We sell garden goods and want a wooden dog kennel for owners whose large dogs live outdoors all year. It will stand on level but often wet ground, with its back to the prevailing wind.

1. It must suit a dog of up to 60 kg: clear floor at least 1.2 × 0.6 m, headroom at least 550 mm.
2. The doorway must be at least 280 mm wide and 520 mm high, with a step of at most 100 mm. The dog must be able to lie out of the draught.
3. The dog's own warmth has to heat it. The floor, the roof and each wall need a thermal resistance of at least 0.6 m²K/W, averaged over that side, not counting the doorway.
4. Rain must run off away from the doorway. Apart from whatever it stands on, all wood must be at least 25 mm off the ground.
5. The floor must carry 900 N, spread. So must the top, for snow or a dog that climbs up.
6. One person must be able to reach the whole floor to change bedding. No moving part may need more than 130 N to open. Whatever opens must stay open by itself against a 50 N push at its edge, and must work with a fence 100 mm behind the kennel.
7. Inside, there must be no fastener points and no filling that the dog can chew out.
8. Closed, it may be at most 1.75 m long, 1.0 m deep and 0.95 m high, so that it passes a garden gate. Four people carry it, so it may weigh at most 110 kg.
9. We need 200 a year. It sells in the middle of the market: cost matters, but it must not look or feel cheap.
10. A small joinery will make it in batches. There is no budget for dies or moulds.

## Design

## What the dog and the owner ask for

A 60 kg dog weighs 590 N. I design floor and roof for 1000 N spread, which covers the 900 N asked for, and check the roof for the dog standing on one spot.

The warmth target rules out plain boards. Solid spruce would need 0.6 × 0.13 = 78 mm. Over about 3.2 m² of wall that is 3.2 × 0.078 × 450 = 112 kg, more than the whole kennel may weigh.

## Choosing the layout

| Question | Chosen | Alternative | Why the alternative loses |
|---|---|---|---|
| Walls | boards, 30 mm foam, inner sheet | solid timber | 112 kg in the walls alone |
| Cladding | upright tongued and grooved boards | plywood sheet | a plain sheet looks cheap, which the brief rules out |
| Doorway | at the left end of the front | in the middle | leaves about 530 mm each side; at the end, 1040 mm lies beyond it |
| Access | whole roof hinged at the rear | lift-off roof | about 26 kg, or 255 N, to lift |
| | | hatch in the front wall | cuts the frame and adds a joint to seal |
| Roof fall | 2° to the rear | 7° | sheds better, but adds about 80 mm of height across the roof |

The body is 1500 × 800 mm. Inside the linings the floor is 1389 × 688 mm.

## One thickness for frame and foam

Frame battens and foam are 30 mm thick, so the sandwiches close flush; only the doorway's jambs and header are 40 mm deep. Through the foam a wall has 0.79 + 0.07 + 0.10 = 0.96 m²K/W; through a batten, about 0.40. The front wall has the most timber, about 29 %: 1/(0.71/0.96 + 0.29/0.40) = 0.68.

The floor is a 9 mm skin, 30 mm joists with foam between them, and a 12 mm deck. With 30 mm skids its top is 81 mm up, and the door casing makes the step 85 mm. If the full 1000 N lies in one bay of 673 × 687 mm, that is 2.16 kPa. Taken as a strip, the deck alone sees 2160 × 0.673²/8 = 122 Nm per metre of width, or 5 MPa.

## Boards that can swell

Boards have 85 mm faces at 87 mm pitch. A board that gains 8 % moisture swells by about 85 × 0.0024 × 8 = 1.6 mm, and the 2 mm gap takes it. The groove is 8 mm deep for a 7 mm tongue, so the tongue does not bottom when the gap closes. Brads at the tongue's root are hidden by the next board.

Angle moulding covers the corners and the doorway's cut edges. In the two boards beside the doorway, the notch is 2 mm clear of the casing.

## A roof that stays shut and stays open

The hinge pins lie 4 mm outside the rear cladding. Pins over the wall's inner face would drive the rear overhang into the wall. From the chosen pins, the roof's upper rear corner swings on a 78 mm radius and clears the fence.

Shut, the roof's moment about the pins is about 255 × 0.40 = 102 Nm. A plain prop would do for the lifting force, but it needs a second hand and can be knocked away. I use two stock gas springs, 150 N extended and about 195 N pushed in.

- **Shut:** their line passes 34.5 mm from the pins, so they give only 2 × 195 × 0.0345 = 13 Nm. In still air, weight keeps the roof down without a catch. Lifting takes (102 − 13)/0.84 = 106 N at the front edge.
- **Open, at 65°:** the lever is 279 mm, so they give 2 × 150 × 0.279 = 84 Nm against the roof's 32 Nm. One spring alone gives 42 Nm and still holds it.

The springs carry the roof from about 30°. Below that it falls shut unless held.

Wind straight into the doorway may balance the shut roof's 102 − 13 = 89 Nm at roughly 13 m/s. At 25 m/s it would lift with 89 × (25/13)² = 329 Nm, which leaves (329 − 89)/0.81 = 296 N to hold at the front. A magnet that strong could not be pulled open, as lifting has only 24 N to spare. I use a stock barrel bolt above the doorway's right corner, screwed through one board into the top rail. Its 6 mm bolt slides into a steel keeper under the roof's front overhang.

The roof rests on the front wall and the hinges. The end and rear walls stop up to 2 mm short of the ceiling at the rear, so a swollen board or a low hinge cannot hold the roof up. With the dog standing over the middle rafter, 590 × 0.77/4 = 114 Nm on a 50 × 30 mm section gives 15 MPa, ignoring the sheets.

## Keeping water out at a 2° fall

The felt is one piece without a seam, cut from a 1000 mm roll. It turns down 50 mm at the rear as a drip, about 57 mm behind the body. Steel angles cover the front and end edges.

## What each piece is made of

At 200 a year nearly everything is sawn, drilled in jigs, routed or folded.

| Pieces | Material | Process | What it asks of the shape |
|---|---|---|---|
| Rails, studs, joists, rafters | spruce | planed battens, sawn, jig-drilled | few sections, square ends |
| Wall top rails | spruce | bevelled or tapered, sawn, drilled | level underside, so all studs are 608 mm |
| Boards | spruce, oiled | moulded stock, sawn; doorway routed | one profile; room for a 10 mm cutter |
| Trims, casing | spruce, oiled | angle moulding, sawn or mitred | one 25 × 25 × 4 mm section |
| Skids | treated pine | sawn, drilled | flat on the ground |
| Skins, decks, linings, ceiling | plywood | panel saw, template drilling | each within a 2440 × 1220 mm sheet |
| Insulation | rigid foam | sawn | plain rectangles |
| Roof cover | roofing felt | knife-cut, warmed, turned down | notched corners |
| Edging | galvanised steel, 0.6 mm | cut flat, hemmed, folded | bend radius of one thickness |

Bought in: 4 mm wood screws (stainless in the skids), ring nails, brads, clout nails, 60 mm butt hinges, gas springs with their plates, brackets and clips, a barrel bolt with its keeper, and edging screws with sealing washers.

## Building it from the floor up

1. Screw the floor frame, nail on the bottom skin, screw on the skids, lay in the foam and nail down the deck.
2. Build the wall frames with their linings and screw them to the floor and to each other.
3. Push the wall foam in from outside, then clad. Each board slides onto the last.
4. Nail on trims and casing; screw the stay plates inside and the barrel bolt to the front.
5. Build the roof separately: frame, ceiling, foam, deck, felt, edging, stay brackets, keeper.
6. Hinge the roof on, hold it open and clip in the extended gas springs.

## Check against the brief

| Need | Verdict |
|---|---|
| Floor 1.2 × 0.6 m, headroom 550 mm | Met: 1389 × 688 mm; 657 mm under the stay plates |
| Doorway 280 × 520 mm, step 100 mm | Met: 320 × 590 mm, step 85 mm |
| Out of the draught | Open: 1040 mm lies beyond the doorway, but the rear wall, which faces the wind, leaves a 2 mm gap under the ceiling. It needs a soft seal, not in the model yet |
| 0.6 m²K/W on each side | Met: 0.68 at the worst, the front wall |
| Rain away from the doorway | Falls to the rear; puddling at 2° to be tested |
| Wood 25 mm up | Met: 30 mm |
| 900 N on floor and top | To be tested; sums at 1000 N give 5 MPa in the floor deck, 1000 × 0.42 × 0.77/8 = 40 Nm or 5 MPa in the middle rafter, and about 105 N on each wall screw of the hinges. The dog's 15 MPa on one rafter needs a spruce grade, still to be set |
| Reach the whole floor | To be tested: the whole top opens, but the far floor edge is about 1 m from the front rim |
| 130 N to open | Met: about 106 N, greatest when shut |
| Holds against 50 N | Met at 20 °C: (84 − 32)/0.84 = 62 N. Missed at −20 °C, when gas springs keep 253/293 of their force: (84 × 0.86 − 32)/0.84 = 48 N. Stronger springs or a lock must be worked out, then tested in frost |
| Fence at 100 mm | Met: 78 mm needed |
| No points, no chewable filling | Met: points end in timber; foam is enclosed |
| 1.75 × 1.0 × 0.95 m | Met: 1.58 × 0.90 × 0.86 m over the screw heads |
| 110 kg | Met: 95 kg at most, with plywood of about 600 kg/m³ and foam of about 20 kg/m³; denser stock could pass the limit and must be weighed first |
| Middle-market cost | Not costed; parts and joinery hours must be priced before release |
| Small joinery, no dies or moulds | Met |

Weak spots, all still open:

- With the bolt drawn back, wind of roughly 13 m/s straight into the doorway may lift the roof, so the owner must keep it shot. It needs a catch that engages by itself as the roof shuts, which the model lacks. That speed is an estimate to be tested, and so is the load on the bolt.
- A safe fall is missed. The roof must be lowered by hand over its last 30°. Let go, its 26 kg can crush a hand or strike the dog, so before release it must get a damper that slows its fall until it is shut, but leaves lifting free, where only 130 − 106 = 24 N is to spare. The model has no damper. At the gas springs' lever of 34.5 mm it would have to resist 89/0.0345 = 2580 N, so it needs a place of its own with a longer lever. That place, its stroke and its rate have still to be worked out and tried.
- The gas springs lie inside the dog's room, close under the ceiling. A guard against teeth and paws has still to be drawn.

design.py (build123d, millimetres) builds the pieces and their assembly, and ends with product, the parts list, where each made piece names the folder of its shop programs. Its other words: bodies: what moves as one, the first standing still; joints: a tree, each at 0 in the pose drawn; holds_by: the pair that keeps a setting, or hand, or load; stops: copies that meet at the end of a range; loops: pins that close a linkage; order: each copy with the way it comes from, and how far; show: about six seconds of the product at work; carries: the load of its use; yearly: how many are made in a year; spec: the ratings, loads, sizes and flows of such a product. Part 1 of 2:

FILE: design.py
"""Insulated wooden dog kennel: a boarded box on skids, under a felted roof that hinges up on two gas springs."""
from collections import Counter
from math import acos, atan2, cos, degrees, radians, tan

from build123d import *


# Body
LENGTH, WIDTH = 1500, 800
WALL_H, FALL = 755, 2  # height halfway back; the roof falls to the rear
HINGE_GAP = 2  # the walls stop short of the ceiling at the hinges, so that the roof shuts on the front wall and cannot bind
SKID_W, SKID_H, SKID_PITCH = 50, 30, 660
SKID_SCREW_OFF = 12  # to miss the middle joist's screws
DOOR_W, DOOR_H = 320, 590  # clear
TRIM, TRIM_T, TRIM_R = 25, 4, 2  # angle moulding at the corners and round the doorway
BOARD_T, COVER, SWELL, VEE = 12.5, 87, 2, 1  # outdoors a board swells by up to 1.6
GAP, CASING_PLAY = 1, 0.6  # beside cut edges, and in a casing's length
LONG_BOARDS, END_BOARDS, PLAIN_BOARDS = 17, 9, 12
RUN_GAP = 3  # between the first front board and the end wall's boards
TONGUE_T, TONGUE_L, GROOVE_W, GROOVE_D = 4, 7, 4.5, 8
RELIEF = 10  # cutter's run-out in the doorway's corners, behind the casing
THICK, WIDE, BROAD = 30, 40, 50  # sides of the battens; the first is also the foam's thickness
DECK_T, SKIN_T, SKIN_GAP = 12, 9, 2

# Roof
ROOF_L, ROOF_W, ROOF_SHIFT = 1570, 900, 8  # its middle lies behind the body's
CEILING_T, CEILING_INSET = 6, 20
FELT_T, FELT_WRAP, FELT_DRIP = 2, 30, 50  # turned down behind the edging, and at the rear as a drip
FELT_SQUEEZE, FELT_HOLE = 0.3, 4  # it seals under the edging and grips the screws' shanks
EDGE_TOP, EDGE_FACE, EDGE_T = 35, 45, 0.6
EDGE_HEM, EDGE_RELIEF = 6, 1.5
TOP_SCREW_IN, REAR_SCREW_IN, TAB_SCREW_IN, TAB_SCREW_DOWN = 15, 35, 19, 24

# Bought parts
PAN_D, PAN_L, PAN_HEAD, PAN_H = 4.8, 25, 9.1, 4
WASHER_D, WASHER_T = 14, 2  # as tightened, its rubber squeezed by a quarter
PAN_CLEAR, PAN_PILOT, PAN_PILOT_L = 5.5, 3.2, 10
SCREW_D, SCREW_HEAD, WELL, CLEAR, PILOT, PILOT_L, JAMB_PILOT_L = 4, 8, 10, 4.5, 2.6, 31, 22
NAIL, BRAD, FACE_BRAD, CLOUT = (2.1, 30, 5), (1.6, 30, 2.5), (1.6, 40, 2.5), (2.5, 20, 9)  # shank, length, head
CLOUTS, CLOUT_PITCH = 12, 130
NAIL_PITCH, UNDER_PITCH = 250, 280  # nails from below miss those from above
NAIL_IN, BRAD_IN, BRAD_SET = 15, 10, 1.5  # from the edge, and punched under the surface
STARTER_IN, MOULDING_IN = 20, 15  # face brads, from a first board's grooved edge and a moulding's inside corner
FACE_SET, LEAN = 0.5, tan(radians(20))  # they are punched in, and lean into the frame where its edge is near
HINGE_L, LEAF_W, LEAF_T, KNUCKLE_R, PIN_R, LEAF_HOLE = 60, 30, 2, 4, 2, 18
PAIR = (-20, 20)  # the two screws of each hinge leaf, stay plate and stay bracket
GAS_L, GAS_STROKE, GAS_FORCE = 585, 250, 150  # a stock gas spring: length between its eyes, stroke, newtons (195 pushed in)
ROD_D, TUBE_D, TUBE_WALL, GUIDE_L, PISTON_L, PLAY = 8, 18, 1, 25, 10, 0.1
EYE_D, EYE_W, EYE_L, EYE_BORE, EYE_PLAY = 15, 10, 18, 8.2, 0.5  # loose on the pins, so that the rod is not bent
PIVOT_D, PIVOT_COLLAR, PIVOT_TIP = 8, 12, 2
CLIP_GROOVE, CLIP_D, CLIP_T, CLIP_MOUTH = 6, 12, 0.7, 5.3  # E-clip DIN 6799
EYE_OUT, PLATE_L, PLATE_W, PLATE_R = 18, 60, 30, 10  # the eyes stand out from the end linings
PLATE_Y, PLATE_DOWN, BRACKET_Y, BRACKET_DOWN = 120, 28, -230, 15  # the pins on wall and roof, below the ceiling
BRACKET_OUT, BRACKET_SCREW_OUT, BRACKET_W = 4, 28, 35
BOLT_D, BOLT_L, BOLT_OUT, BOLT_GUIDE, BOLT_ROWS = 6, 75, 10, 10, (-10, 10)  # a stock barrel bolt, its axis 10 off the wall
BOLT_Z, BOLT_ASIDE = 770, 8  # from its board's middle, to miss the jamb's screw
KEEPER_L, KEEPER_W, KEEPER_DOWN, KEEPER_HOLE, KEEPER_GAP, KEEPER_PAIR = 36, 20, 38, 9, 3, (10, 28)

UP, DOWN, LEFT, RIGHT, FRONT, BACK = (0, 0, 1), (0, 0, -1), (-1, 0, 0), (1, 0, 0), (0, -1, 0), (0, 1, 0)
BOTH = (-1, 1)


def at(x, y, z, facing=UP):
    """The place of a hole's mouth or a fastener's head."""
    return Plane((x, y, z), z_dir=facing).location


def top(y):
    """Height of the shut roof's underside."""
    return SKID_H + WALL_H - y * tan(radians(FALL))


def row(count, pitch, middle=0):
    return [middle + (k - (count - 1) / 2) * pitch for k in range(count)]


def rise(a, b):
    """The angle from a to b, from level toward the front and upward."""
    return degrees(atan2(b.Z - a.Z, a.Y - b.Y))


def corner(a, b, opposite):
    """A triangle's angle between its sides a and b."""
    return degrees(acos((a * a + b * b - opposite**2) / (2 * a * b)))


# Frame
FRAME_X, FRAME_Y = LENGTH / 2 - TRIM_T - BOARD_T, WIDTH / 2 - TRIM_T - BOARD_T  # outer faces
WALL_X, WALL_Y = FRAME_X - THICK / 2, FRAME_Y - THICK / 2  # middles
INNER_X, INNER_Y = FRAME_X - THICK, FRAME_Y - THICK  # inner faces
ROOM_X, ROOM_Y = INNER_X - SKIN_T, INNER_Y - SKIN_T
JOIST_X, RAIL_Y, JOIST_L = FRAME_X - WIDE / 2, FRAME_Y - WIDE / 2, 2 * (FRAME_Y - WIDE)
OFF_MIDDLE = (WIDE - THICK) / 2  # of a wall on the wide side of a batten
JOIST_Z = SKID_H + SKIN_T + THICK / 2
FLOOR = JOIST_Z + THICK / 2 + DECK_T
OPEN_W, OPEN_H = DOOR_W + 2 * TRIM_T, DOOR_H + 2 * TRIM_T
DOOR_X = -INNER_X + THICK + OPEN_W / 2
JAMBS, JAMB_L = row(2, OPEN_W + THICK, DOOR_X), OPEN_H + BROAD
RAIL_Z, STUD_TOP, STUD_L = FLOOR + WIDE / 2, FLOOR + JAMB_L, JAMB_L - WIDE
STUD_X, STUD_Z, HEADER_Z = INNER_X - WIDE / 2, STUD_TOP - STUD_L / 2, STUD_TOP - BROAD / 2
FRONT_L = INNER_X - JAMBS[1] - THICK / 2  # the wall beside the doorway
FRONT_X, FRONT_BAY = INNER_X - FRONT_L / 2, FRONT_L / 2 - WIDE
FRONT_STUDS, REAR_STUDS, END_STUDS = [FRONT_X - WIDE / 2, STUD_X], row(3, STUD_X), row(2, 2 * FRAME_Y - BROAD)
STUDS = [*[(x, -WALL_Y) for x in FRONT_STUDS], *[(x, WALL_Y) for x in REAR_STUDS], *[(s * WALL_X, y) for s in BOTH for y in END_STUDS]]
FRONT_LINING_H, REAR_LINING_H = (round(z - FLOOR - SKIN_GAP) for z in (top(-ROOM_Y), top(INNER_Y) - HINGE_GAP))
SKIDS, JOISTS = row(3, SKID_PITCH), row(3, JOIST_X)
CORNER_SCREWS, ANCHORS_X, ANCHORS_Y = row(2, 480), row(2, 500), row(2, 400)
ANCHORS = [*[(x, s * WALL_Y) for s in BOTH for x in ANCHORS_X], *[(s * WALL_X, y) for s in BOTH for y in ANCHORS_Y]]
SKID_SCREWS = [(x + s * SKID_SCREW_OFF, s * RAIL_Y) for x in SKIDS for s in BOTH]

# Boards: the middles of their faces, in the order in which they go on
FACE = COVER - SWELL
NOTCH_W, NOTCH_H = OPEN_W + 2 * SWELL, OPEN_H + 2 * SWELL  # clear of the casing
CLAD_X, CLAD_Y = FRAME_X + BOARD_T / 2, FRAME_Y + BOARD_T / 2
OUTER_X, OUTER_Y = FRAME_X + BOARD_T, FRAME_Y + BOARD_T
FRONT_RUN = [FRAME_X - RUN_GAP - FACE / 2 - k * COVER for k in range(LONG_BOARDS)]
DOOR_RUN = FRONT_RUN[PLAIN_BOARDS + 1:-1]
REAR_RUN = row(LONG_BOARDS, COVER)
END_RUN = [FACE / 2 - OUTER_Y + k * COVER for k in range(END_BOARDS)]
FRONT_H, REAR_H = round(top(-FRAME_Y) - SKID_H - GAP), round(top(OUTER_Y) - SKID_H - HINGE_GAP)
FRONT_RIP, END_RIP = GAP - FRAME_X - FRONT_RUN[-1], GAP - FRAME_Y + END_RUN[-1]  # the last boards are ripped to fit
BRAD_ROWS, CORNER_BRADS = (FLOOR - DECK_T - BRAD_IN, STUD_TOP + BRAD_IN), row(2, 400, STUD_Z)
STARTER_BRADS, END_STARTER_BRADS, TRIM_BRADS = row(3, 260, STUD_Z), row(3, 200, 400), row(4, 190, STUD_Z)  # staggered in the end studs
SIDE_BRADS, CROSS_BRADS = row(4, 170, FLOOR + OPEN_H / 2), row(4, COVER, DOOR_X + BRAD_IN)  # in the casings, clear of other nails

# The roof's origin is the middle of its underside
ROOF = Pos(0, 0, top(0)) * Rot(X=-FALL) * Pos(Y=ROOF_SHIFT)
ROOF_UP, ROOF_BACK = Plane(ROOF).z_dir, Plane(ROOF).y_dir
DECK_L, DECK_W = ROOF_L - 2 * (FELT_T + GAP), ROOF_W - 2 * (FELT_T + GAP)
CEILING_X, CEILING_Y = DECK_L / 2 - CEILING_INSET, DECK_W / 2 - CEILING_INSET
FELT_X, FELT_Y = DECK_L / 2 + FELT_T, DECK_W / 2 + FELT_T  # outer faces
FLAP_X, FLAP_Y = DECK_L / 2 - FELT_T - GAP, DECK_W / 2 - FELT_T - GAP  # where its corners are notched
RAFTER_Z, DECK_Z, FELT_Z = CEILING_T + THICK / 2, CEILING_T + THICK, CEILING_T + THICK + DECK_T
EDGE_Z, HEM_Z = FELT_Z + FELT_T - FELT_SQUEEZE, 3 * EDGE_T - EDGE_FACE
TAB_TOP, TAB_FOOT = -EDGE_RELIEF, HEM_Z + GAP
VERGE_X, EAVE_Y, RAFTER_L = (DECK_L - BROAD) / 2, (DECK_W - BROAD) / 2, DECK_W - 2 * BROAD
STAY_X = ROOM_X - BRACKET_SCREW_OUT
RAFTERS = [-VERGE_X, *row(3, STAY_X), VERGE_X]
EDGE_X = DECK_L / 2 - TOP_SCREW_IN
FRONT_SCREWS = [(x, TOP_SCREW_IN - DECK_W / 2) for x in row(3, EDGE_X)]
VERGE_SCREWS = ((TOP_SCREW_IN - REAR_SCREW_IN) / 2, DECK_W / 2 - REAR_SCREW_IN)
TOP_SCREWS = FRONT_SCREWS + [(s * EDGE_X, y) for s in BOTH for y in VERGE_SCREWS]

# Hinges, and the gas springs as they lie under the shut roof, rods downward
HINGES = REAR_RUN[1::7]  # the outer ones take the springs' thrust close to the end walls
PIN = Vector(0, OUTER_Y + KNUCKLE_R, top(OUTER_Y + KNUCKLE_R) - KNUCKLE_R / cos(radians(FALL)))
LEAF_Y, LEAF_Z = Plane(ROOF).to_local_coords(PIN).Y + LEAF_HOLE, PIN.Z - LEAF_HOLE
LEAF_SCREWS = [x + d for x in HINGES for d in PAIR]
BOLT_X = FRONT_RUN[PLAIN_BOARDS] - BOLT_ASIDE
BOLT_SCREWS = [(BOLT_X + x, BOLT_Z + z) for x in PAIR for z in BOLT_ROWS]
KEEPER_X, KEEPER_Y = BOLT_X + PLATE_L / 2 + KEEPER_GAP, KEEPER_W / 2 + GAP - CEILING_Y
KEEPER_SCREWS = [(KEEPER_X + d, KEEPER_Y) for d in KEEPER_PAIR]
CATCH = Plane(ROOF).to_local_coords(Vector(0, -OUTER_Y - BOLT_OUT, BOLT_Z))  # the bolt's axis, seen from the roof
CEILING_SCREWS = [(s * STAY_X, BRACKET_Y + d) for s in BOTH for d in PAIR] + KEEPER_SCREWS + [(x, LEAF_Y) for x in LEAF_SCREWS]
PLATE_SCREWS, PLATE_Z = [PLATE_Y + d for d in PAIR], top(PLATE_Y) - PLATE_DOWN
GAS_X, SEAT = ROOM_X - EYE_OUT, EYE_W / 2 + EYE_PLAY
FOOT, HEAD = Vector(0, PLATE_Y, PLATE_Z), (ROOF * Pos(0, BRACKET_Y, -BRACKET_DOWN)).position
GAS_WAY, GAS_TRAVEL = (HEAD - FOOT).normalized(), GAS_L - abs(HEAD - FOOT)
OPEN = corner(abs(FOOT - PIN), abs(HEAD - PIN), GAS_L) - rise(PIN, HEAD) + rise(PIN, FOOT)  # the roof's swing
RAISED = rise(FOOT, PIN) - corner(abs(FOOT - PIN), GAS_L, abs(HEAD - PIN)) - rise(FOOT, HEAD)  # the gas springs' swing


def holes(places, d=PILOT, depth=PILOT_L):
    """Pilot holes, or other plain ones, in the piece that is being built."""
    if places:
        with Locations(*places):
            Hole(d / 2, depth)


def countersinks(places, d=SCREW_HEAD):
    """Clearance holes for the wood screws, in the piece that is being built."""
    if places:
        with Locations(*places):
            CounterSinkHole(CLEAR / 2, d / 2, counter_sink_angle=90)


def block(x, y, z, sunk=(), pilots=()):
    """A sawn length about its middle."""
    with BuildPart() as piece:
        Box(x, y, z)
        countersinks(sunk)
        holes(pilots)
    return piece.part


def panel(length, width, thickness, screws=(), d=CLEAR):
    """A sheet lying on its underside."""
    with BuildPart() as piece:
        with BuildSketch():
            Rectangle(length, width)
        extrude(amount=thickness)
        holes(screws, d)
    return piece.part


def sloped(width, height, eased=0):
    """An outline that stands on its middle, its top at the roof's fall, or eased further down at the rear."""
    drop = width / 2 * tan(radians(FALL))
    Polygon((-width / 2, 0), (width / 2, 0), (width / 2, height - drop - eased), (-width / 2, height + drop), align=None)


# ---- Floor
def make_skid():
    return block(SKID_W, 2 * FRAME_Y, SKID_H, sunk=[at(s * SKID_SCREW_OFF, s * RAIL_Y, -SKID_H / 2, DOWN) for s in BOTH])


def make_floor_rail():
    return block(2 * FRAME_X, WIDE, THICK, sunk=[at(x, -WIDE / 2, 0, FRONT) for x in JOISTS],
                 pilots=[(x - SKID_SCREW_OFF, 0) for x in SKIDS] + [(x, -OFF_MIDDLE) for x in ANCHORS_X])


def make_joist(pilots=()):
    return block(WIDE, JOIST_L, THICK, pilots=[*pilots, *[at(0, s * JOIST_L / 2, 0, (0, s, 0)) for s in BOTH]])


def make_end_joist():
    return make_joist([(OFF_MIDDLE, y) for y in ANCHORS_Y])


def make_bottom_skin():
    return panel(2 * FRAME_X, 2 * FRAME_Y, SKIN_T, SKID_SCREWS)


def make_floor_foam():
    return block(JOIST_X - WIDE, JOIST_L, THICK)


def make_floor_deck():
    return panel(2 * FRAME_X, 2 * FRAME_Y, DECK_T, ANCHORS)


# ---- Wall frames
def bottom_rail(length, studs, anchors, pilots=()):
    """Screwed up into the studs and down into the floor."""
    return block(length, THICK, WIDE, [at(x, 0, -WIDE / 2, DOWN) for x in studs] + [at(x, 0, WIDE / 2) for x in anchors], pilots)


def make_front_bottom_rail():
    return bottom_rail(FRONT_L, [x - FRONT_X for x in FRONT_STUDS], [x - FRONT_X for x in ANCHORS_X], [at(-FRONT_L / 2, 0, 0, LEFT)])


def make_rear_bottom_rail():
    return bottom_rail(2 * INNER_X, REAR_STUDS, ANCHORS_X)


def make_end_bottom_rail():
    return bottom_rail(2 * FRAME_Y, END_STUDS, ANCHORS_Y)


def top_rail(x, y, height, studs, pilots=(), eased=0):
    """Level below, so that all studs are one length; the screws' heads are sunk."""
    with BuildPart() as piece:
        with BuildSketch(Plane.YZ):
            sloped(y, height - STUD_TOP, eased)
        extrude(amount=x / 2, both=True)
        countersinks([(*stud, THICK + (WELL - SCREW_HEAD) / 2) for stud in studs], WELL)
        holes(pilots)
    return piece.part


def make_front_top_rail():
    with BuildPart() as piece:
        add(top_rail(2 * INNER_X, THICK, top(-WALL_Y), [(x, 0) for x in JAMBS + FRONT_STUDS]))
        holes([at(x, -THICK / 2, z - STUD_TOP, FRONT) for x, z in BOLT_SCREWS], depth=JAMB_PILOT_L)  # for the roof's bolt
    return piece.part


def make_rear_top_rail():
    return top_rail(2 * INNER_X, THICK, top(WALL_Y) - HINGE_GAP, [(x, 0) for x in REAR_STUDS],
                    [at(x, THICK / 2, LEAF_Z - STUD_TOP, BACK) for x in LEAF_SCREWS])


def make_end_top_rail():  # carries a gas spring
    return top_rail(THICK, 2 * FRAME_Y, top(0), [(0, y) for y in END_STUDS],
                    [at(THICK / 2, y, PLATE_Z - STUD_TOP, RIGHT) for y in PLATE_SCREWS], eased=HINGE_GAP)


def make_stud(width=WIDE, sunk=(), pilots=()):
    return block(width, THICK, STUD_L, sunk, [*pilots, *[(0, 0, s * STUD_L / 2) for s in BOTH]])


def make_corner_stud():
    return make_stud(pilots=[at(WIDE / 2, 0, z, RIGHT) for z in CORNER_SCREWS])


def make_end_stud():  # broader, to back the lining's edge
    return make_stud(BROAD, [at((BROAD - THICK) / 2, -THICK / 2, z, FRONT) for z in CORNER_SCREWS])


def jamb(sunk, pilots=()):
    """A batten on edge, deep enough to cover the lining's edge."""
    with BuildPart() as piece:
        Box(THICK, WIDE, JAMB_L)
        countersinks(sunk)
        holes([(0, -OFF_MIDDLE, JAMB_L / 2)])
        holes(pilots, depth=JAMB_PILOT_L)
    return piece.part


def make_left_jamb():
    return jamb([at(-THICK / 2, 0, OPEN_H / 2, LEFT)], [at(-THICK / 2, -OFF_MIDDLE, WIDE / 2 + z, LEFT) for z in CORNER_SCREWS])


def make_right_jamb():
    return jamb([at(THICK / 2, 0, OPEN_H / 2, RIGHT), at(-THICK / 2, -OFF_MIDDLE, -STUD_L / 2, LEFT)])


def make_header():
    return block(OPEN_W, WIDE, BROAD, pilots=[at(s * OPEN_W / 2, 0, 0, (s, 0, 0)) for s in BOTH])


# ---- Linings and wall foam
def make_front_lining():
    return panel(FRONT_L - 2 * SKIN_GAP, FRONT_LINING_H, SKIN_T)


def make_rear_lining():
    return panel(2 * (INNER_X - SKIN_GAP), REAR_LINING_H, SKIN_T)


def make_end_lining():
    with BuildPart() as piece:
        with BuildSketch():
            sloped(2 * (ROOM_Y - SKIN_GAP), top(0) - FLOOR - SKIN_GAP)
        extrude(amount=SKIN_T)
        holes([(y, PLATE_Z - FLOOR) for y in PLATE_SCREWS], CLEAR)  # for a stay plate
    return piece.part


def make_front_foam():
    return block(FRONT_BAY, THICK, STUD_L)


def make_rear_foam():
    return block(STUD_X - WIDE, THICK, STUD_L)


def make_end_foam():
    return block(THICK, 2 * (FRAME_Y - BROAD), STUD_L)


# ---- Cladding and trims
def board(height, sloping=False, ripped_at=None, doorway=None, screws=()):
    """Tongued toward -x and grooved toward +x, with a vee joint on both faces."""
    with BuildPart() as piece:
        with BuildSketch() as section:
            Rectangle(FACE, BOARD_T)
            chamfer(section.vertices(), VEE)
            with Locations((-FACE / 2, 0)):
                Rectangle(2 * TONGUE_L, TONGUE_T)
            with Locations((FACE / 2, 0)):
                Rectangle(2 * GROOVE_D, GROOVE_W, mode=Mode.SUBTRACT)
        extrude(amount=height + COVER)
        split(bisect_by=Plane(Pos(Z=height) * Rot(Y=-FALL if sloping else 0)), keep=Keep.BOTTOM)
        if ripped_at:
            split(bisect_by=Plane.YZ.offset(ripped_at))
        if doorway:
            with BuildSketch(Plane.XZ), Locations((doorway, FLOOR - SKID_H + OPEN_H / 2)):
                Rectangle(NOTCH_W, NOTCH_H)
                with GridLocations(NOTCH_W - RELIEF, 0, 2, 1):
                    SlotCenterToCenter(NOTCH_H, RELIEF, rotation=90)
            extrude(amount=BOARD_T, both=True, mode=Mode.SUBTRACT)
        holes(screws, CLEAR)
    return piece.part


def make_front_board():
    return board(FRONT_H)


def make_right_door_board():
    middle = FRONT_RUN[PLAIN_BOARDS]
    return board(FRONT_H, doorway=DOOR_X - middle, screws=[at(x - middle, 0, z - SKID_H, FRONT) for x, z in BOLT_SCREWS])


def make_left_door_board():
    return board(FRONT_H, ripped_at=FRONT_RIP, doorway=DOOR_X - FRONT_RUN[-1])


def make_head_board():
    return board(SKID_H + FRONT_H - FLOOR - OPEN_H)


def make_sill_board():
    return board(FLOOR - SKID_H)


def make_rear_board():
    return board(REAR_H)


def make_hinge_board():
    return board(REAR_H, screws=[at(x, 0, LEAF_Z - SKID_H, FRONT) for x in PAIR])

def make_end_board(number):
    """Numbered from the front; the last one is ripped to butt against the rear boards."""
    return board(top(END_RUN[number - 1]) - SKID_H - HINGE_GAP, sloping=True, ripped_at=END_RIP if number == END_BOARDS else None)


def moulding(length, mitred=False):
    """The angle about its inside corner, its legs toward +x and +y."""
    with BuildPart() as piece:
        with BuildSketch() as section:
            with Locations((-TRIM_T, -TRIM_T)):
                Rectangle(TRIM, TRIM, align=Align.MIN)
            fillet(section.vertices(), TRIM_R)
            Rectangle(TRIM, TRIM, align=Align.MIN, mode=Mode.SUBTRACT)
        extrude(amount=length / 2 + (TRIM if mitred else 0), both=True)
        for s in BOTH if mitred else ():
            split(bisect_by=Plane((-TRIM_T, 0, s * length / 2), z_dir=(1, 0, -s)))
    return piece.part


def make_front_trim():
    return moulding(FRONT_H)


def make_rear_trim():
    return moulding(REAR_H)


def make_side_casing():
    return moulding(DOOR_H - CASING_PLAY, mitred=True)


def make_cross_casing():
    return moulding(DOOR_W - CASING_PLAY, mitred=True)


# ---- Roof
def roof_batten(side, pilots=(), end_pilots=()):
    with BuildPart() as piece:
        Box(DECK_L, BROAD, THICK)
        countersinks([at(x, side * BROAD / 2, 0, (0, side, 0)) for x in RAFTERS])
        holes(pilots, PAN_PILOT, PAN_PILOT_L)
        holes(end_pilots, PAN_PILOT, PAN_L - WASHER_T)
    return piece.part


def make_front_batten():
    with BuildPart() as piece:
        add(roof_batten(-1, [(x, y + EAVE_Y, THICK / 2) for x, y in FRONT_SCREWS],
                        [at(s * DECK_L / 2, TAB_SCREW_IN - BROAD / 2, EDGE_Z - TAB_SCREW_DOWN - RAFTER_Z, (s, 0, 0)) for s in BOTH]))
        holes([(x, y + EAVE_Y) for x, y in KEEPER_SCREWS])
    return piece.part


def make_rear_batten():
    with BuildPart() as piece:
        add(roof_batten(1, [(s * EDGE_X, VERGE_SCREWS[1] - EAVE_Y, THICK / 2) for s in BOTH]))
        holes([(x, LEAF_Y - EAVE_Y) for x in LEAF_SCREWS])
    return piece.part

def make_rafter(pilots=()):
    return block(BROAD, RAFTER_L, THICK, pilots=[*pilots, *[at(0, s * RAFTER_L / 2, 0, (0, s, 0)) for s in BOTH]])


def make_stay_rafter():
    return make_rafter([(0, BRACKET_Y + d) for d in PAIR])


def make_verge_rafter():
    with BuildPart() as piece:
        add(make_rafter())
        holes([(EDGE_X - VERGE_X, VERGE_SCREWS[0])], PAN_PILOT)
    return piece.part


def make_ceiling():
    return panel(2 * CEILING_X, 2 * CEILING_Y, CEILING_T, CEILING_SCREWS)


def make_roof_foam():
    return block(STAY_X - BROAD, RAFTER_L, THICK)


def make_roof_deck():  # rounded where the felt turns down
    with BuildPart() as piece:
        add(panel(DECK_L, DECK_W, DECK_T, TOP_SCREWS, PAN_PILOT))
        fillet(piece.faces().sort_by(Axis.Z)[-1].outer_wire().edges(), FELT_T)
    return piece.part


def make_felt():
    with BuildPart() as piece:
        for plane, half, drop, reach in (Plane.YZ, DECK_W / 2, FELT_DRIP, FLAP_X), (Plane.XZ, DECK_L / 2, FELT_WRAP, FLAP_Y):
            with BuildSketch(plane):
                with BuildLine():
                    FilletPolyline((-half, -FELT_WRAP), (-half, 0), (half, 0), (half, -drop), radius=FELT_T)
                    offset(amount=FELT_T, side=Side.LEFT)
                make_face()
            extrude(amount=reach, both=True)
        holes(TOP_SCREWS, FELT_HOLE)
    return piece.part


def edging_section():
    """The steel angle about its inside corner, its lower edge hemmed inward."""
    with BuildSketch() as section:
        with BuildLine():
            FilletPolyline((EDGE_TOP - EDGE_T, 0), (0, 0), (0, HEM_Z), radius=EDGE_T)
            CenterArc((EDGE_T, HEM_Z), EDGE_T, 180, 180)
            Line((2 * EDGE_T, HEM_Z), (2 * EDGE_T, HEM_Z + EDGE_HEM))
            offset(amount=EDGE_T, side=Side.LEFT)
        make_face()
    return section.sketch


def make_front_edging():
    """A tab at each end folds round the corner, over the end edging."""
    with BuildPart() as piece:
        with BuildSketch(Plane.YZ):
            add(edging_section())
        extrude(amount=FELT_X)
        with BuildSketch(Plane.XY.offset(TAB_FOOT)):
            with BuildLine():
                bend = CenterArc((FELT_X, EDGE_T), EDGE_T, -90, 90)
                Line(bend @ 1, (FELT_X + EDGE_T, EDGE_TOP - EDGE_T))
                offset(amount=EDGE_T, side=Side.RIGHT)
            make_face()
        extrude(amount=TAB_TOP - TAB_FOOT, dir=UP)
        holes([at(FELT_X, FELT_T + TAB_SCREW_IN, -TAB_SCREW_DOWN, RIGHT)], PAN_CLEAR)
        mirror(about=Plane.YZ)
        holes([(x, y + FELT_Y) for x, y in FRONT_SCREWS], PAN_CLEAR)
    return piece.part


def make_left_edging():
    """Its top leg is notched for the front edging, so that both lie flat on the felt."""
    with BuildPart() as piece:
        with BuildSketch(Plane.XZ.offset(-FELT_Y)):
            add(edging_section())
        extrude(amount=DECK_W + FELT_T, dir=FRONT)
        with Locations((0, EDGE_TOP - FELT_Y, 0)):
            Box(2 * EDGE_TOP, EDGE_TOP, 2 * EDGE_RELIEF, align=(Align.CENTER, Align.MAX, Align.CENTER), mode=Mode.SUBTRACT)
        holes([(FELT_X - EDGE_X, y) for y in VERGE_SCREWS], PAN_CLEAR)
        holes([at(0, TAB_SCREW_IN - DECK_W / 2, -TAB_SCREW_DOWN, LEFT)], PAN_CLEAR)
    return piece.part


def make_right_edging():
    return make_left_edging().mirror(Plane.YZ)


# ---- Bought parts
def turned(*profile):
    with BuildPart() as piece:
        with BuildSketch(Plane.XZ):
            Polygon(*profile, align=None)
        revolve(axis=Axis.Z)
    return piece.part


def make_screw(length):
    r = SCREW_D / 2
    return turned((0, 0), (0, -length), (r, 1.2 * SCREW_D - length), (r, -r), (SCREW_HEAD / 2, 0))


def make_nail(d, length, head):
    return turned((0, 0), (0, -length), (d / 2, d - length), (d / 2, -d / 3), (head / 2, -d / 3), (head / 2, 0))


def make_edging_screw():
    with BuildPart() as piece:
        Cylinder(PAN_HEAD / 2, PAN_H, align=(Align.CENTER, Align.CENTER, Align.MIN))
        fillet(piece.edges().sort_by(Axis.Z)[-1], PAN_H / 2)
        add(turned((0, 0), (0, -PAN_L), (PAN_D / 2, 0.8 * PAN_D - PAN_L), (PAN_D / 2, 0)))
        with BuildSketch(Plane.XY.offset(PAN_H)):
            RegularPolygon(PAN_H / 2, 6)  # six-lobed recess
        extrude(amount=-PAN_H / 2, mode=Mode.SUBTRACT)
    return piece.part


def make_sealing_washer():
    with BuildPart() as piece:
        Cylinder(WASHER_D / 2, WASHER_T, align=(Align.CENTER, Align.CENTER, Align.MIN))
        chamfer(piece.edges().sort_by(Axis.Z)[-1], WASHER_T / 2)
        Hole(PAN_D / 2)
    return piece.part


def leaf(with_pin):
    """Half a hinge about its pin, reaching toward +y, its back facing up."""
    knuckles = row(2, 2 * HINGE_L / 3) if with_pin else [0]
    with BuildPart() as piece:
        with BuildSketch(Plane.XY.offset(KNUCKLE_R - LEAF_T)), Locations((0, LEAF_W)):
            Rectangle(HINGE_L, LEAF_W - KNUCKLE_R - GAP / 2, align=(Align.CENTER, Align.MAX))
            with Locations(*[(x, 0) for x in knuckles]):
                Rectangle(HINGE_L / 3 - PLAY, LEAF_W, align=(Align.CENTER, Align.MAX))
        extrude(amount=LEAF_T)
        with Locations(*[at(x, 0, 0, RIGHT) for x in knuckles]):
            Cylinder(KNUCKLE_R, HINGE_L / 3 - PLAY)
        if with_pin:
            Cylinder(PIN_R, HINGE_L, rotation=(0, 90, 0))
        else:
            holes([at(0, 0, 0, RIGHT)], 2 * PIN_R + PLAY)
        countersinks([at(x, LEAF_HOLE, KNUCKLE_R - LEAF_T, DOWN) for x in PAIR])
    return piece.part


def make_wall_leaf():
    return leaf(with_pin=True)


def make_roof_leaf():
    return leaf(with_pin=False)


def pivot(length):
    """A pin along x that is riveted to the piece being built: a collar, the seat of an eye and the groove for its clip."""
    r, groove, lip = PIVOT_D / 2, CLIP_GROOVE / 2, SEAT + CLIP_T + PLAY / 2
    pin = turned((0, -length), (PIVOT_COLLAR / 2, -length), (PIVOT_COLLAR / 2, -SEAT), (r, -SEAT), (r, SEAT),
                 (groove, SEAT), (groove, lip), (r, lip), (r, lip + PIVOT_TIP), (0, lip + PIVOT_TIP))
    add(at(0, 0, 0, RIGHT) * pin)


def make_stay_plate():
    with BuildPart() as piece:
        with BuildSketch(Plane.YZ.offset(-EYE_OUT)):
            RectangleRounded(PLATE_L, PLATE_W, PLATE_R)
        extrude(amount=LEAF_T)
        countersinks([at(LEAF_T - EYE_OUT, y, 0, RIGHT) for y in PAIR])
        pivot(EYE_OUT)
    return piece.part


def make_stay_bracket():
    back = BRACKET_OUT - EYE_OUT
    with BuildPart() as piece:
        with BuildSketch(Plane.XZ):
            with BuildLine():
                FilletPolyline((back, -PLATE_R), (back, BRACKET_DOWN), (back + BRACKET_W, BRACKET_DOWN), radius=2 * LEAF_T)
                offset(amount=LEAF_T, side=Side.RIGHT)
            make_face()
        extrude(amount=PLATE_L / 2, both=True)
        fillet(piece.edges().filter_by(Axis.X).group_by(Axis.Z)[0], PLATE_R)
        countersinks([at(BRACKET_SCREW_OUT - EYE_OUT, y, BRACKET_DOWN - LEAF_T, DOWN) for y in PAIR])
        pivot(-back)
    return piece.part


def make_roof_bolt():
    """A barrel bolt with its back toward +y, drawn back and in one solid; it is shot toward +x."""
    with BuildPart() as piece:
        with BuildSketch(Plane.XZ):
            Rectangle(PLATE_L, PLATE_W)
        extrude(amount=LEAF_T)
        countersinks([at(x, -LEAF_T, z, FRONT) for x in PAIR for z in BOLT_ROWS])
        with Locations(*[(x, 0, 0) for x in row(2, PLATE_L - BOLT_GUIDE)]):
            Box(BOLT_GUIDE, BOLT_OUT + BOLT_GUIDE / 2, BOLT_GUIDE, align=(Align.CENTER, Align.MAX, Align.CENTER))
        with Locations(at(PLATE_L / 2, -BOLT_OUT, 0, RIGHT)):
            Cylinder(BOLT_D / 2, BOLT_L, align=(Align.CENTER, Align.CENTER, Align.MAX))
        with Locations(at(-PLATE_L / 4, -BOLT_OUT, 0, FRONT)):
            Cylinder(BOLT_D / 3, 2 * BOLT_D, align=(Align.CENTER, Align.CENTER, Align.MIN))
    return piece.part


def make_keeper():
    """An angle under the roof's overhang; the bolt slides into its hanging leg."""
    with BuildPart() as piece:
        with BuildSketch(Plane.XZ):
            with BuildLine():
                FilletPolyline((0, -KEEPER_DOWN), (0, 0), (KEEPER_L, 0), radius=2 * LEAF_T)
                offset(amount=LEAF_T, side=Side.RIGHT)
            make_face()
        extrude(amount=KEEPER_W / 2, both=True)
        countersinks([at(x, 0, -LEAF_T, DOWN) for x in KEEPER_PAIR])
        holes([at(0, CATCH.Y - KEEPER_Y, CATCH.Z, LEFT)], KEEPER_HOLE)
    return piece.part


def make_clip():
    with BuildPart() as piece:
        with BuildSketch():
            Circle(CLIP_D / 2)
            Circle(CLIP_GROOVE / 2, mode=Mode.SUBTRACT)
            Rectangle(CLIP_D, CLIP_MOUTH, align=(Align.MIN, Align.CENTER), mode=Mode.SUBTRACT)
        extrude(amount=CLIP_T)
    return piece.part


def eyed(*profile):
    """Half a gas spring along z, from the middle of its eye."""
    with BuildPart() as piece:
        with BuildSketch(Plane.YZ):
            Circle(EYE_D / 2)
            Rectangle(EYE_D, EYE_L, align=(Align.CENTER, Align.MIN))
            Circle(EYE_BORE / 2, mode=Mode.SUBTRACT)
        extrude(amount=EYE_W / 2, both=True)
        add(turned((0, EYE_L), *profile))
    return piece.part


def make_gas_spring_rod():
    r, piston, z = ROD_D / 2, (TUBE_D - PLAY) / 2 - TUBE_WALL, EYE_L + GAS_STROKE + GUIDE_L
    return eyed((r, EYE_L), (r, z), (piston, z), (piston, z + PISTON_L), (0, z + PISTON_L))


def make_gas_spring_tube():
    r, bore, guide = TUBE_D / 2, TUBE_D / 2 - TUBE_WALL, (ROD_D + PLAY) / 2
    floor, mouth = EYE_L + PISTON_L, GAS_L - GAS_STROKE - EYE_L
    return eyed((r, EYE_L), (r, mouth), (guide, mouth), (guide, mouth - GUIDE_L), (bore, mouth - GUIDE_L), (bore, floor), (0, floor))


def skew(board_place, heights, edge=-FACE / 2, face=-1):
    """Brads go in aslant at the tongue's root or a ripped edge, where the next board or a trim hides them."""
    return [board_place * at(edge, face * TONGUE_T / 2, z - SKID_H, (-1, face, 0)) * Pos(Z=-BRAD_SET) for z in heights]


def nailing(y, members, pitch):
    """Nails along two long rails at -y and +y, and a little further apart along the members between them."""
    return [(x, s * y) for s in BOTH for x in row(6, pitch)] + [(x, v) for x in members for v in row(2, 1.2 * pitch)]


if __name__ == "__main__":
    screw = {length: make_screw(length) for length in (35, 50, 60, 70, 80)}
    nail, brad, face_brad, clout = (make_nail(*size) for size in (NAIL, BRAD, FACE_BRAD, CLOUT))
    front = [Pos(x, -CLAD_Y, SKID_H) for x in FRONT_RUN]
    rear = [Pos(x, CLAD_Y, SKID_H) * Rot(Z=180) for x in REAR_RUN]
    ends = [[Pos(s * CLAD_X, y, SKID_H) * Rot(Z=-90) for s in BOTH] for y in END_RUN]
    door, doorway = front[PLAIN_BOARDS + 1:-1], Pos(DOOR_X, -OUTER_Y, FLOOR + OPEN_H / 2)
    brads = [p for place in front[:PLAIN_BOARDS + 1] for p in skew(place, BRAD_ROWS)]
    brads += [p for place in door for p in skew(place, (*BRAD_ROWS, HEADER_Z))]
    brads += skew(front[-1], CORNER_BRADS, FRONT_RIP)
    brads += [p for pair in ends[:-1] for s, place in zip(BOTH, pair) for p in skew(place, BRAD_ROWS, face=s)]
    brads += [p for s, place in zip(BOTH, ends[-1]) for p in skew(place, CORNER_BRADS, END_RIP, s)]
    brads += [p for place in rear for p in skew(place, BRAD_ROWS)]
    # The first board of each wall has no tongue in its groove, so that edge is nailed through the face
    starters = [(front[0], -1, STARTER_BRADS), *[(place, s, END_STARTER_BRADS) for s, place in zip(BOTH, ends[0])], (rear[0], -1, STARTER_BRADS)]
    face_brads = [place * at(FACE / 2 - STARTER_IN, s * BOARD_T / 2, z - SKID_H, (0, s, 0)) for place, s, heights in starters for z in heights]
    # Each moulding is nailed through one leg and the cladding into the frame; the boards can move under its other leg
    face_brads += [at(s * LENGTH / 2, t * (OUTER_Y - MOULDING_IN), z, (s, t * LEAN, 0)) for t in BOTH for s in BOTH for z in TRIM_BRADS]
    face_brads += [at(x, -WIDTH / 2, z, FRONT) for x in row(2, OPEN_W + 2 * MOULDING_IN, DOOR_X) for z in SIDE_BRADS]
    face_brads += [at(x, -WIDTH / 2, FLOOR + OPEN_H + MOULDING_IN, FRONT) for x in CROSS_BRADS]
    face_brads += [at(x, -WIDTH / 2, FLOOR - MOULDING_IN, (0, -1, LEAN)) for x in CROSS_BRADS]
    rails = (RAIL_Z, STUD_TOP + NAIL_IN)
    lining_nails = [at(x, -ROOM_Y, z, BACK) for x in row(4, NAIL_PITCH, FRONT_X) for z in rails] + [at(x, -ROOM_Y, STUD_Z, BACK) for x in FRONT_STUDS]
    lining_nails += [at(x, ROOM_Y, z, FRONT) for x in row(4, NAIL_PITCH) for z in rails] + [at(x, ROOM_Y, z, FRONT) for x in REAR_STUDS for z in row(2, NAIL_PITCH, STUD_Z)]
    lining_nails += [at(s * ROOM_X, y, z, (-s, 0, 0)) for s in BOTH for y in row(3, NAIL_PITCH) for z in rails]
    washers = [ROOF * Pos(x, y, EDGE_Z + EDGE_T) for x, y in TOP_SCREWS]
    washers += [ROOF * at(s * (FELT_X + 2 * EDGE_T), TAB_SCREW_IN - DECK_W / 2, EDGE_Z - TAB_SCREW_DOWN, (s, 0, 0)) for s in BOTH]
    feet, heads = ([(point + (s * GAS_X, 0, 0), (-s, 0, 0)) for s in BOTH] for point in (FOOT, HEAD))
    assembly = Compound(children=[
        *[Rot(Z=a) * Pos(0, -RAIL_Y, JOIST_Z) * make_floor_rail() for a in (0, 180)],  # Floor rail
        Pos(Z=JOIST_Z) * make_joist(),  # Joist-1
        *[Rot(Z=a) * Pos(JOIST_X, 0, JOIST_Z) * make_end_joist() for a in (0, 180)],  # End joist
        *[at(x, s * FRAME_Y, JOIST_Z, (0, s, 0)) * screw[70] for s in BOTH for x in JOISTS],  # Joist screw
        Pos(Z=SKID_H) * make_bottom_skin(),  # Bottom skin-1
        *[at(x, y, SKID_H, DOWN) * nail for x, y in nailing(RAIL_Y, JOISTS, UNDER_PITCH)],  # Skin nail
        *[Pos(x, 0, SKID_H / 2) * make_skid() for x in SKIDS],  # Skid
        *[at(x, y, 0, DOWN) * screw[60] for x, y in SKID_SCREWS],  # Skid screw
        *[Pos(x, 0, JOIST_Z) * make_floor_foam() for x in row(2, JOIST_X)],  # Floor foam
        Pos(Z=FLOOR - DECK_T) * make_floor_deck(),  # Floor deck-1

        *[Pos(x, y, FLOOR) * nail for x, y in nailing(RAIL_Y, JOISTS, NAIL_PITCH)],  # Deck nail

        Pos(FRONT_X, -WALL_Y, RAIL_Z) * make_front_bottom_rail(),  # Front bottom rail-1
        Pos(0, WALL_Y, RAIL_Z) * make_rear_bottom_rail(),  # Rear bottom rail-1
        *[Pos(s * WALL_X, 0, RAIL_Z) * Rot(Z=90) * make_end_bottom_rail() for s in BOTH],  # End bottom rail
        *[Pos(x, y, STUD_Z) * make_stud() for x, y in STUDS if abs(x) < STUD_X],  # Stud
        *[Pos(x, y, STUD_Z) * Rot(Z=0 if x > 0 else 180) * make_corner_stud() for x, y in STUDS if abs(x) == STUD_X],  # Corner stud
        *[Plane((x, y, STUD_Z), (0, y, 0), (0, 0, x * y)).location * make_end_stud() for x, y in STUDS if abs(x) == WALL_X],  # End stud
        Pos(JAMBS[0], -RAIL_Y, FLOOR + JAMB_L / 2) * make_left_jamb(),  # Left jamb-1
        Pos(JAMBS[1], -RAIL_Y, FLOOR + JAMB_L / 2) * make_right_jamb(),  # Right jamb-1
        Pos(DOOR_X, -RAIL_Y, HEADER_Z) * make_header(),  # Header-1
        Pos(0, -WALL_Y, STUD_TOP) * make_front_top_rail(),  # Front top rail-1
        Pos(0, WALL_Y, STUD_TOP) * make_rear_top_rail(),  # Rear top rail-1
        *[Pos(s * WALL_X, 0, STUD_TOP) * make_end_top_rail() for s in BOTH],  # End top rail
        at(DOOR_X + OPEN_W / 2, -WALL_Y, RAIL_Z, LEFT) * screw[60],  # Jamb screw-1
        *[at(x + s * THICK / 2, -RAIL_Y, HEADER_Z, (s, 0, 0)) * screw[60] for s, x in zip(BOTH, JAMBS)],  # Jamb screw
        *[at(x, y, FLOOR, DOWN) * screw[70] for x, y in STUDS],  # Bottom rail screw
        *[Pos(x, y, STUD_TOP + THICK) * screw[60] for x, y in [(x, -WALL_Y) for x in JAMBS] + STUDS],  # Top rail screw
        Pos(FRONT_X - SKIN_GAP, -ROOM_Y, FLOOR + FRONT_LINING_H / 2) * Rot(X=90) * make_front_lining(),  # Front lining-1
        Pos(0, INNER_Y, FLOOR + REAR_LINING_H / 2) * Rot(X=90) * make_rear_lining(),  # Rear lining-1
        *[Pos(x, 0, FLOOR) * Plane.YZ.location * make_end_lining() for x in (-INNER_X, ROOM_X)],  # End lining
        *[place * nail for place in lining_nails],  # Lining nail
        *[Pos(x, y, FLOOR + WIDE) * screw[80] for x, y in ANCHORS],  # Anchor screw
        *[at(s * FRAME_X, t * WALL_Y, STUD_Z + z, (s, 0, 0)) * screw[50] for s in BOTH for t in BOTH for z in CORNER_SCREWS],  # Corner screw
        *[Pos(x, -WALL_Y, STUD_Z) * make_front_foam() for x in row(2, FRONT_BAY + WIDE, FRONT_STUDS[0])],  # Front foam
        *[Pos(x, WALL_Y, STUD_Z) * make_rear_foam() for x in row(2, STUD_X)],  # Rear foam
        *[Pos(s * WALL_X, 0, STUD_Z) * make_end_foam() for s in BOTH],  # End foam

        *[place * make_rear_board() for x, place in zip(REAR_RUN, rear) if x not in HINGES],  # Rear board
        *[place * make_hinge_board() for x, place in zip(REAR_RUN, rear) if x in HINGES],  # Hinge board
        *[place * make_front_board() for place in front[:PLAIN_BOARDS]],  # Front board
        front[PLAIN_BOARDS] * make_right_door_board(),  # Right door board-1
        *[place * make_sill_board() for place in door],  # Sill board

        *[Pos(Z=FLOOR + OPEN_H - SKID_H) * place * make_head_board() for place in door],  # Head board
        front[-1] * make_left_door_board(),  # Left door board-1
        *[place * make_end_board(1) for place in ends[0]],  # End board 1
        *[place * make_end_board(2) for place in ends[1]],  # End board 2
        *[place * make_end_board(3) for place in ends[2]],  # End board 3
        *[place * make_end_board(4) for place in ends[3]],  # End board 4
        *[place * make_end_board(5) for place in ends[4]],  # End board 5
        *[place * make_end_board(6) for place in ends[5]],  # End board 6
        *[place * make_end_board(7) for place in ends[6]],  # End board 7
        *[place * make_end_board(8) for place in ends[7]],  # End board 8
        *[place * make_end_board(9) for place in ends[8]],  # End board 9
        *[place * brad for place in brads],  # Brad
        *[Pos(s * OUTER_X, -OUTER_Y, SKID_H + FRONT_H / 2) * Rot(Z=a) * make_front_trim() for s, a in zip(BOTH, (0, 90))],  # Front trim
        *[Pos(s * OUTER_X, OUTER_Y, SKID_H + REAR_H / 2) * Rot(Z=a) * make_rear_trim() for s, a in zip(BOTH, (270, 180))],  # Rear trim
        *[doorway * Rot(Y=a) * Pos(X=OPEN_W / 2) * make_side_casing() for a in (180, 0)],  # Side casing
        *[doorway * Rot(Y=a) * Pos(X=OPEN_H / 2) * make_cross_casing() for a in (90, 270)],  # Cross casing
        *[place * Pos(Z=-FACE_SET) * face_brad for place in face_brads],  # Face brad

        ROOF * Pos(0, -EAVE_Y, RAFTER_Z) * make_front_batten(),  # Front batten-1
        ROOF * Pos(0, EAVE_Y, RAFTER_Z) * make_rear_batten(),  # Rear batten-1
        *[ROOF * Pos(Z=RAFTER_Z) * Rot(Y=a) * Pos(X=VERGE_X) * make_verge_rafter() for a in (180, 0)],  # Verge rafter
        *[ROOF * Pos(s * STAY_X, 0, RAFTER_Z) * make_stay_rafter() for s in BOTH],  # Stay rafter
        ROOF * Pos(Z=RAFTER_Z) * make_rafter(),  # Rafter-1
        *[ROOF * at(x, s * DECK_W / 2, RAFTER_Z, (0, s, 0)) * screw[80] for s in BOTH for x in RAFTERS],  # Rafter screw
        ROOF * make_ceiling(),  # Ceiling-1
        *[ROOF * at(x, y, 0, DOWN) * nail for x, y in nailing(CEILING_Y - NAIL_IN, RAFTERS[1:-1] + row(2, 2 * (CEILING_X - NAIL_IN)), UNDER_PITCH)],  # Ceiling nail
        *[ROOF * Pos(x, 0, RAFTER_Z) * make_roof_foam() for x in row(2, STAY_X)],  # Roof foam
        ROOF * Pos(Z=DECK_Z) * make_roof_deck(),  # Roof deck-1
        *[ROOF * Pos(x, y, FELT_Z) * nail for x, y in nailing(EAVE_Y, RAFTERS, NAIL_PITCH)],  # Roof nail
        ROOF * Pos(Z=FELT_Z) * make_felt(),  # Felt-1
        *[ROOF * at(x, FELT_Y, RAFTER_Z, BACK) * clout for x in row(CLOUTS, CLOUT_PITCH)],  # Felt nail
        ROOF * Pos(-FELT_X, 0, EDGE_Z) * make_left_edging(),  # Left edging-1
        ROOF * Pos(FELT_X, 0, EDGE_Z) * make_right_edging(),  # Right edging-1
        ROOF * Pos(0, -FELT_Y, EDGE_Z) * make_front_edging(),  # Front edging-1
        *[place * make_sealing_washer() for place in washers],  # Sealing washer
        *[place * Pos(Z=WASHER_T) * make_edging_screw() for place in washers],  # Edging screw

        *[Pos(PIN) * Pos(X=x) * Rot(X=-90) * Rot(Y=180) * make_wall_leaf() for x in HINGES],  # Wall leaf
        *[Pos(PIN) * Pos(X=x) * Rot(X=-FALL) * make_roof_leaf() for x in HINGES],  # Roof leaf
        *[Plane(*foot, UP).location * make_stay_plate() for foot in feet],  # Stay plate
        *[Plane(*head, ROOF_UP).location * make_stay_bracket() for head in heads],  # Stay bracket
        Pos(BOLT_X, -OUTER_Y, BOLT_Z) * make_roof_bolt(),  # Roof bolt-1
        ROOF * Pos(KEEPER_X, KEEPER_Y, 0) * make_keeper(),  # Keeper-1
        *[Plane(*foot, GAS_WAY).location * make_gas_spring_rod() for foot in feet],  # Gas spring rod
        *[Plane(*head, -GAS_WAY).location * make_gas_spring_tube() for head in heads],  # Gas spring tube
        *[Plane(point, UP, inward).location * Pos(Z=SEAT) * make_clip() for point, inward in feet + heads],  # Clip
        *[ROOF * at(x, y, -LEAF_T, DOWN) * screw[35] for x, y in CEILING_SCREWS],  # Roof fitting screw
        *[at(s * (ROOM_X - LEAF_T), y, PLATE_Z, (-s, 0, 0)) * screw[35] for s in BOTH for y in PLATE_SCREWS],  # Wall fitting screw
        *[at(x, -OUTER_Y - LEAF_T, z, FRONT) * screw[35] for x, z in BOLT_SCREWS],  # Wall fitting screw
        *[at(x, OUTER_Y + LEAF_T, LEAF_Z, BACK) * screw[35] for x in LEAF_SCREWS],  # Wall fitting screw
    ])

# ---- Order of assembly
fitted = Counter()
SIDES = ("Left", "Right")


def take(name, count):
    """The next copies of a piece."""
    fitted[name] += count
    return [f"{name}-{fitted[name] - k}" for k in reversed(range(count))]


def put(name, count=1, way=UP):
    return {"put": take(name, count), "from": way, "travel": 100}


def group(name, way, steps):
    return [{"group": name, "steps": steps}, {"put": ["@" + name], "from": way, "travel": 200}]


def clad(name, way, outside, first=False):
    """A board slides onto the last one and is nailed."""
    nailed = [put(name, 1, way), put("Brad", 2, Vector(way) + outside)]
    return nailed + [put("Face brad", len(STARTER_BRADS), outside)] if first else nailed


steps = [put("Floor rail"), put("Joist"), put("End joist", 2), put("Joist screw", 3, FRONT), put("Floor rail"), put("Joist screw", 3, BACK),
         put("Bottom skin", 1, DOWN), put("Skin nail", 18, DOWN), put("Skid", 3, DOWN), put("Skid screw", 6, DOWN),
         put("Floor foam", 2), put("Floor deck"), put("Deck nail", 18)]
steps += group("front wall", FRONT, [
    put("Front bottom rail"), put("Stud"), put("Corner stud"), put("Bottom rail screw", 2, DOWN),
    put("Right jamb", 1, LEFT), put("Header", 1, LEFT), put("Left jamb", 1, LEFT), put("Jamb screw", 2, LEFT), put("Jamb screw", 1, RIGHT),
    put("Front top rail"), put("Top rail screw", 4), put("Front lining", 1, BACK), put("Lining nail", 10, BACK)]) + [put("Anchor screw", 2)]
steps += group("rear wall", BACK, [
    put("Rear bottom rail"), put("Stud"), put("Corner stud", 2), put("Bottom rail screw", 3, DOWN),
    put("Rear top rail"), put("Top rail screw", 3), put("Rear lining", 1, FRONT), put("Lining nail", 14, FRONT)]) + [put("Anchor screw", 2)]
for s, side in zip(BOTH, SIDES):
    outside, inside = (s, 0, 0), (-s, 0, 0)
    steps += group(f"{side.lower()} wall", outside, [
        put("End bottom rail"), put("End stud", 2), put("Bottom rail screw", 2, DOWN),
        put("End top rail"), put("Top rail screw", 2), put("End lining", 1, inside), put("Lining nail", 6, inside)])
    steps += [put("Corner screw", 4, outside), put("Anchor screw", 2), put("End foam", 1, outside)]
steps += [put("Front foam", 2, FRONT), put("Rear foam", 2, BACK)]
for k, name in enumerate(["Front board"] * PLAIN_BOARDS + ["Right door board"]):
    steps += clad(name, LEFT, FRONT, first=k == 0)
for x in DOOR_RUN:
    steps += [put("Sill board", 1, LEFT), put("Head board", 1, LEFT), put("Brad", 3, (-1, -1, 0))]
steps += clad("Left door board", LEFT, FRONT)
for k in range(END_BOARDS):
    for s in BOTH:
        steps += clad(f"End board {k + 1}", BACK, (s, 0, 0), first=k == 0)
for k, x in enumerate(REAR_RUN):
    steps += clad("Hinge board" if x in HINGES else "Rear board", RIGHT, BACK, first=k == 0)
for name, t in ("Front trim", -1), ("Rear trim", 1):
    for s in BOTH:
        steps += [put(name, 1, (s, t, 0)), put("Face brad", len(TRIM_BRADS), (s, t * LEAN, 0))]
steps += [put("Side casing", 2, FRONT), put("Face brad", 2 * len(SIDE_BRADS), FRONT), put("Cross casing", 2, FRONT),
          put("Face brad", len(CROSS_BRADS), FRONT), put("Face brad", len(CROSS_BRADS), (0, -1, LEAN))]
for s in BOTH:
    steps += [put("Stay plate", 1, (-s, 0, 0)), put("Wall fitting screw", 2, (-s, 0, 0))]
steps += [put("Roof bolt", 1, FRONT), put("Wall fitting screw", len(BOLT_SCREWS), FRONT)]
roof_steps = [
    put("Front batten"), put("Verge rafter", 2, BACK), put("Stay rafter", 2, BACK), put("Rafter", 1, BACK), put("Rafter screw", 5, -ROOF_BACK),
    put("Rear batten", 1, BACK), put("Rafter screw", 5, ROOF_BACK), put("Ceiling", 1, DOWN), put("Ceiling nail", 22, -ROOF_UP),
    put("Roof foam", 2, ROOF_UP), put("Roof deck"), put("Roof nail", 22, ROOF_UP), put("Felt", 1, ROOF_UP), put("Felt nail", CLOUTS, ROOF_BACK),
    put("Left edging", 1, LEFT), put("Right edging", 1, RIGHT), put("Front edging", 1, -ROOF_BACK),
    *[put(name, count, way) for count, way in ((7, ROOF_UP), (1, LEFT), (1, RIGHT)) for name in ("Sealing washer", "Edging screw")],
    put("Stay bracket", 2, -ROOF_UP), put("Keeper", 1, -ROOF_UP), put("Roof fitting screw", 4 + len(KEEPER_SCREWS), -ROOF_UP)]
steps += group("roof", ROOF_UP, roof_steps)
steps += [{"put": take("Wall leaf", 1) + take("Roof leaf", 1), "from": (0, 1, -1), "travel": 150} for x in HINGES]
hinge_screws = put("Roof fitting screw", 6, -ROOF_UP)
steps += [put("Wall fitting screw", 6, BACK), hinge_screws]
GAS = {side: take("Gas spring rod", 1) + take("Gas spring tube", 1) for side in SIDES}
drop, leave = (0, 0, -DOOR_H / 2), (0, -WIDTH, 0)
steps += [{"put": GAS[side], "path": [(DOOR_X - s * GAS_X, 0, 0), drop, leave]} for s, side in zip(BOTH, SIDES)]
steps += [{"put": take("Clip", 1), "path": [drop, (DOOR_X - s * GAS_X, 0, 0), leave]} for s in BOTH * 2]
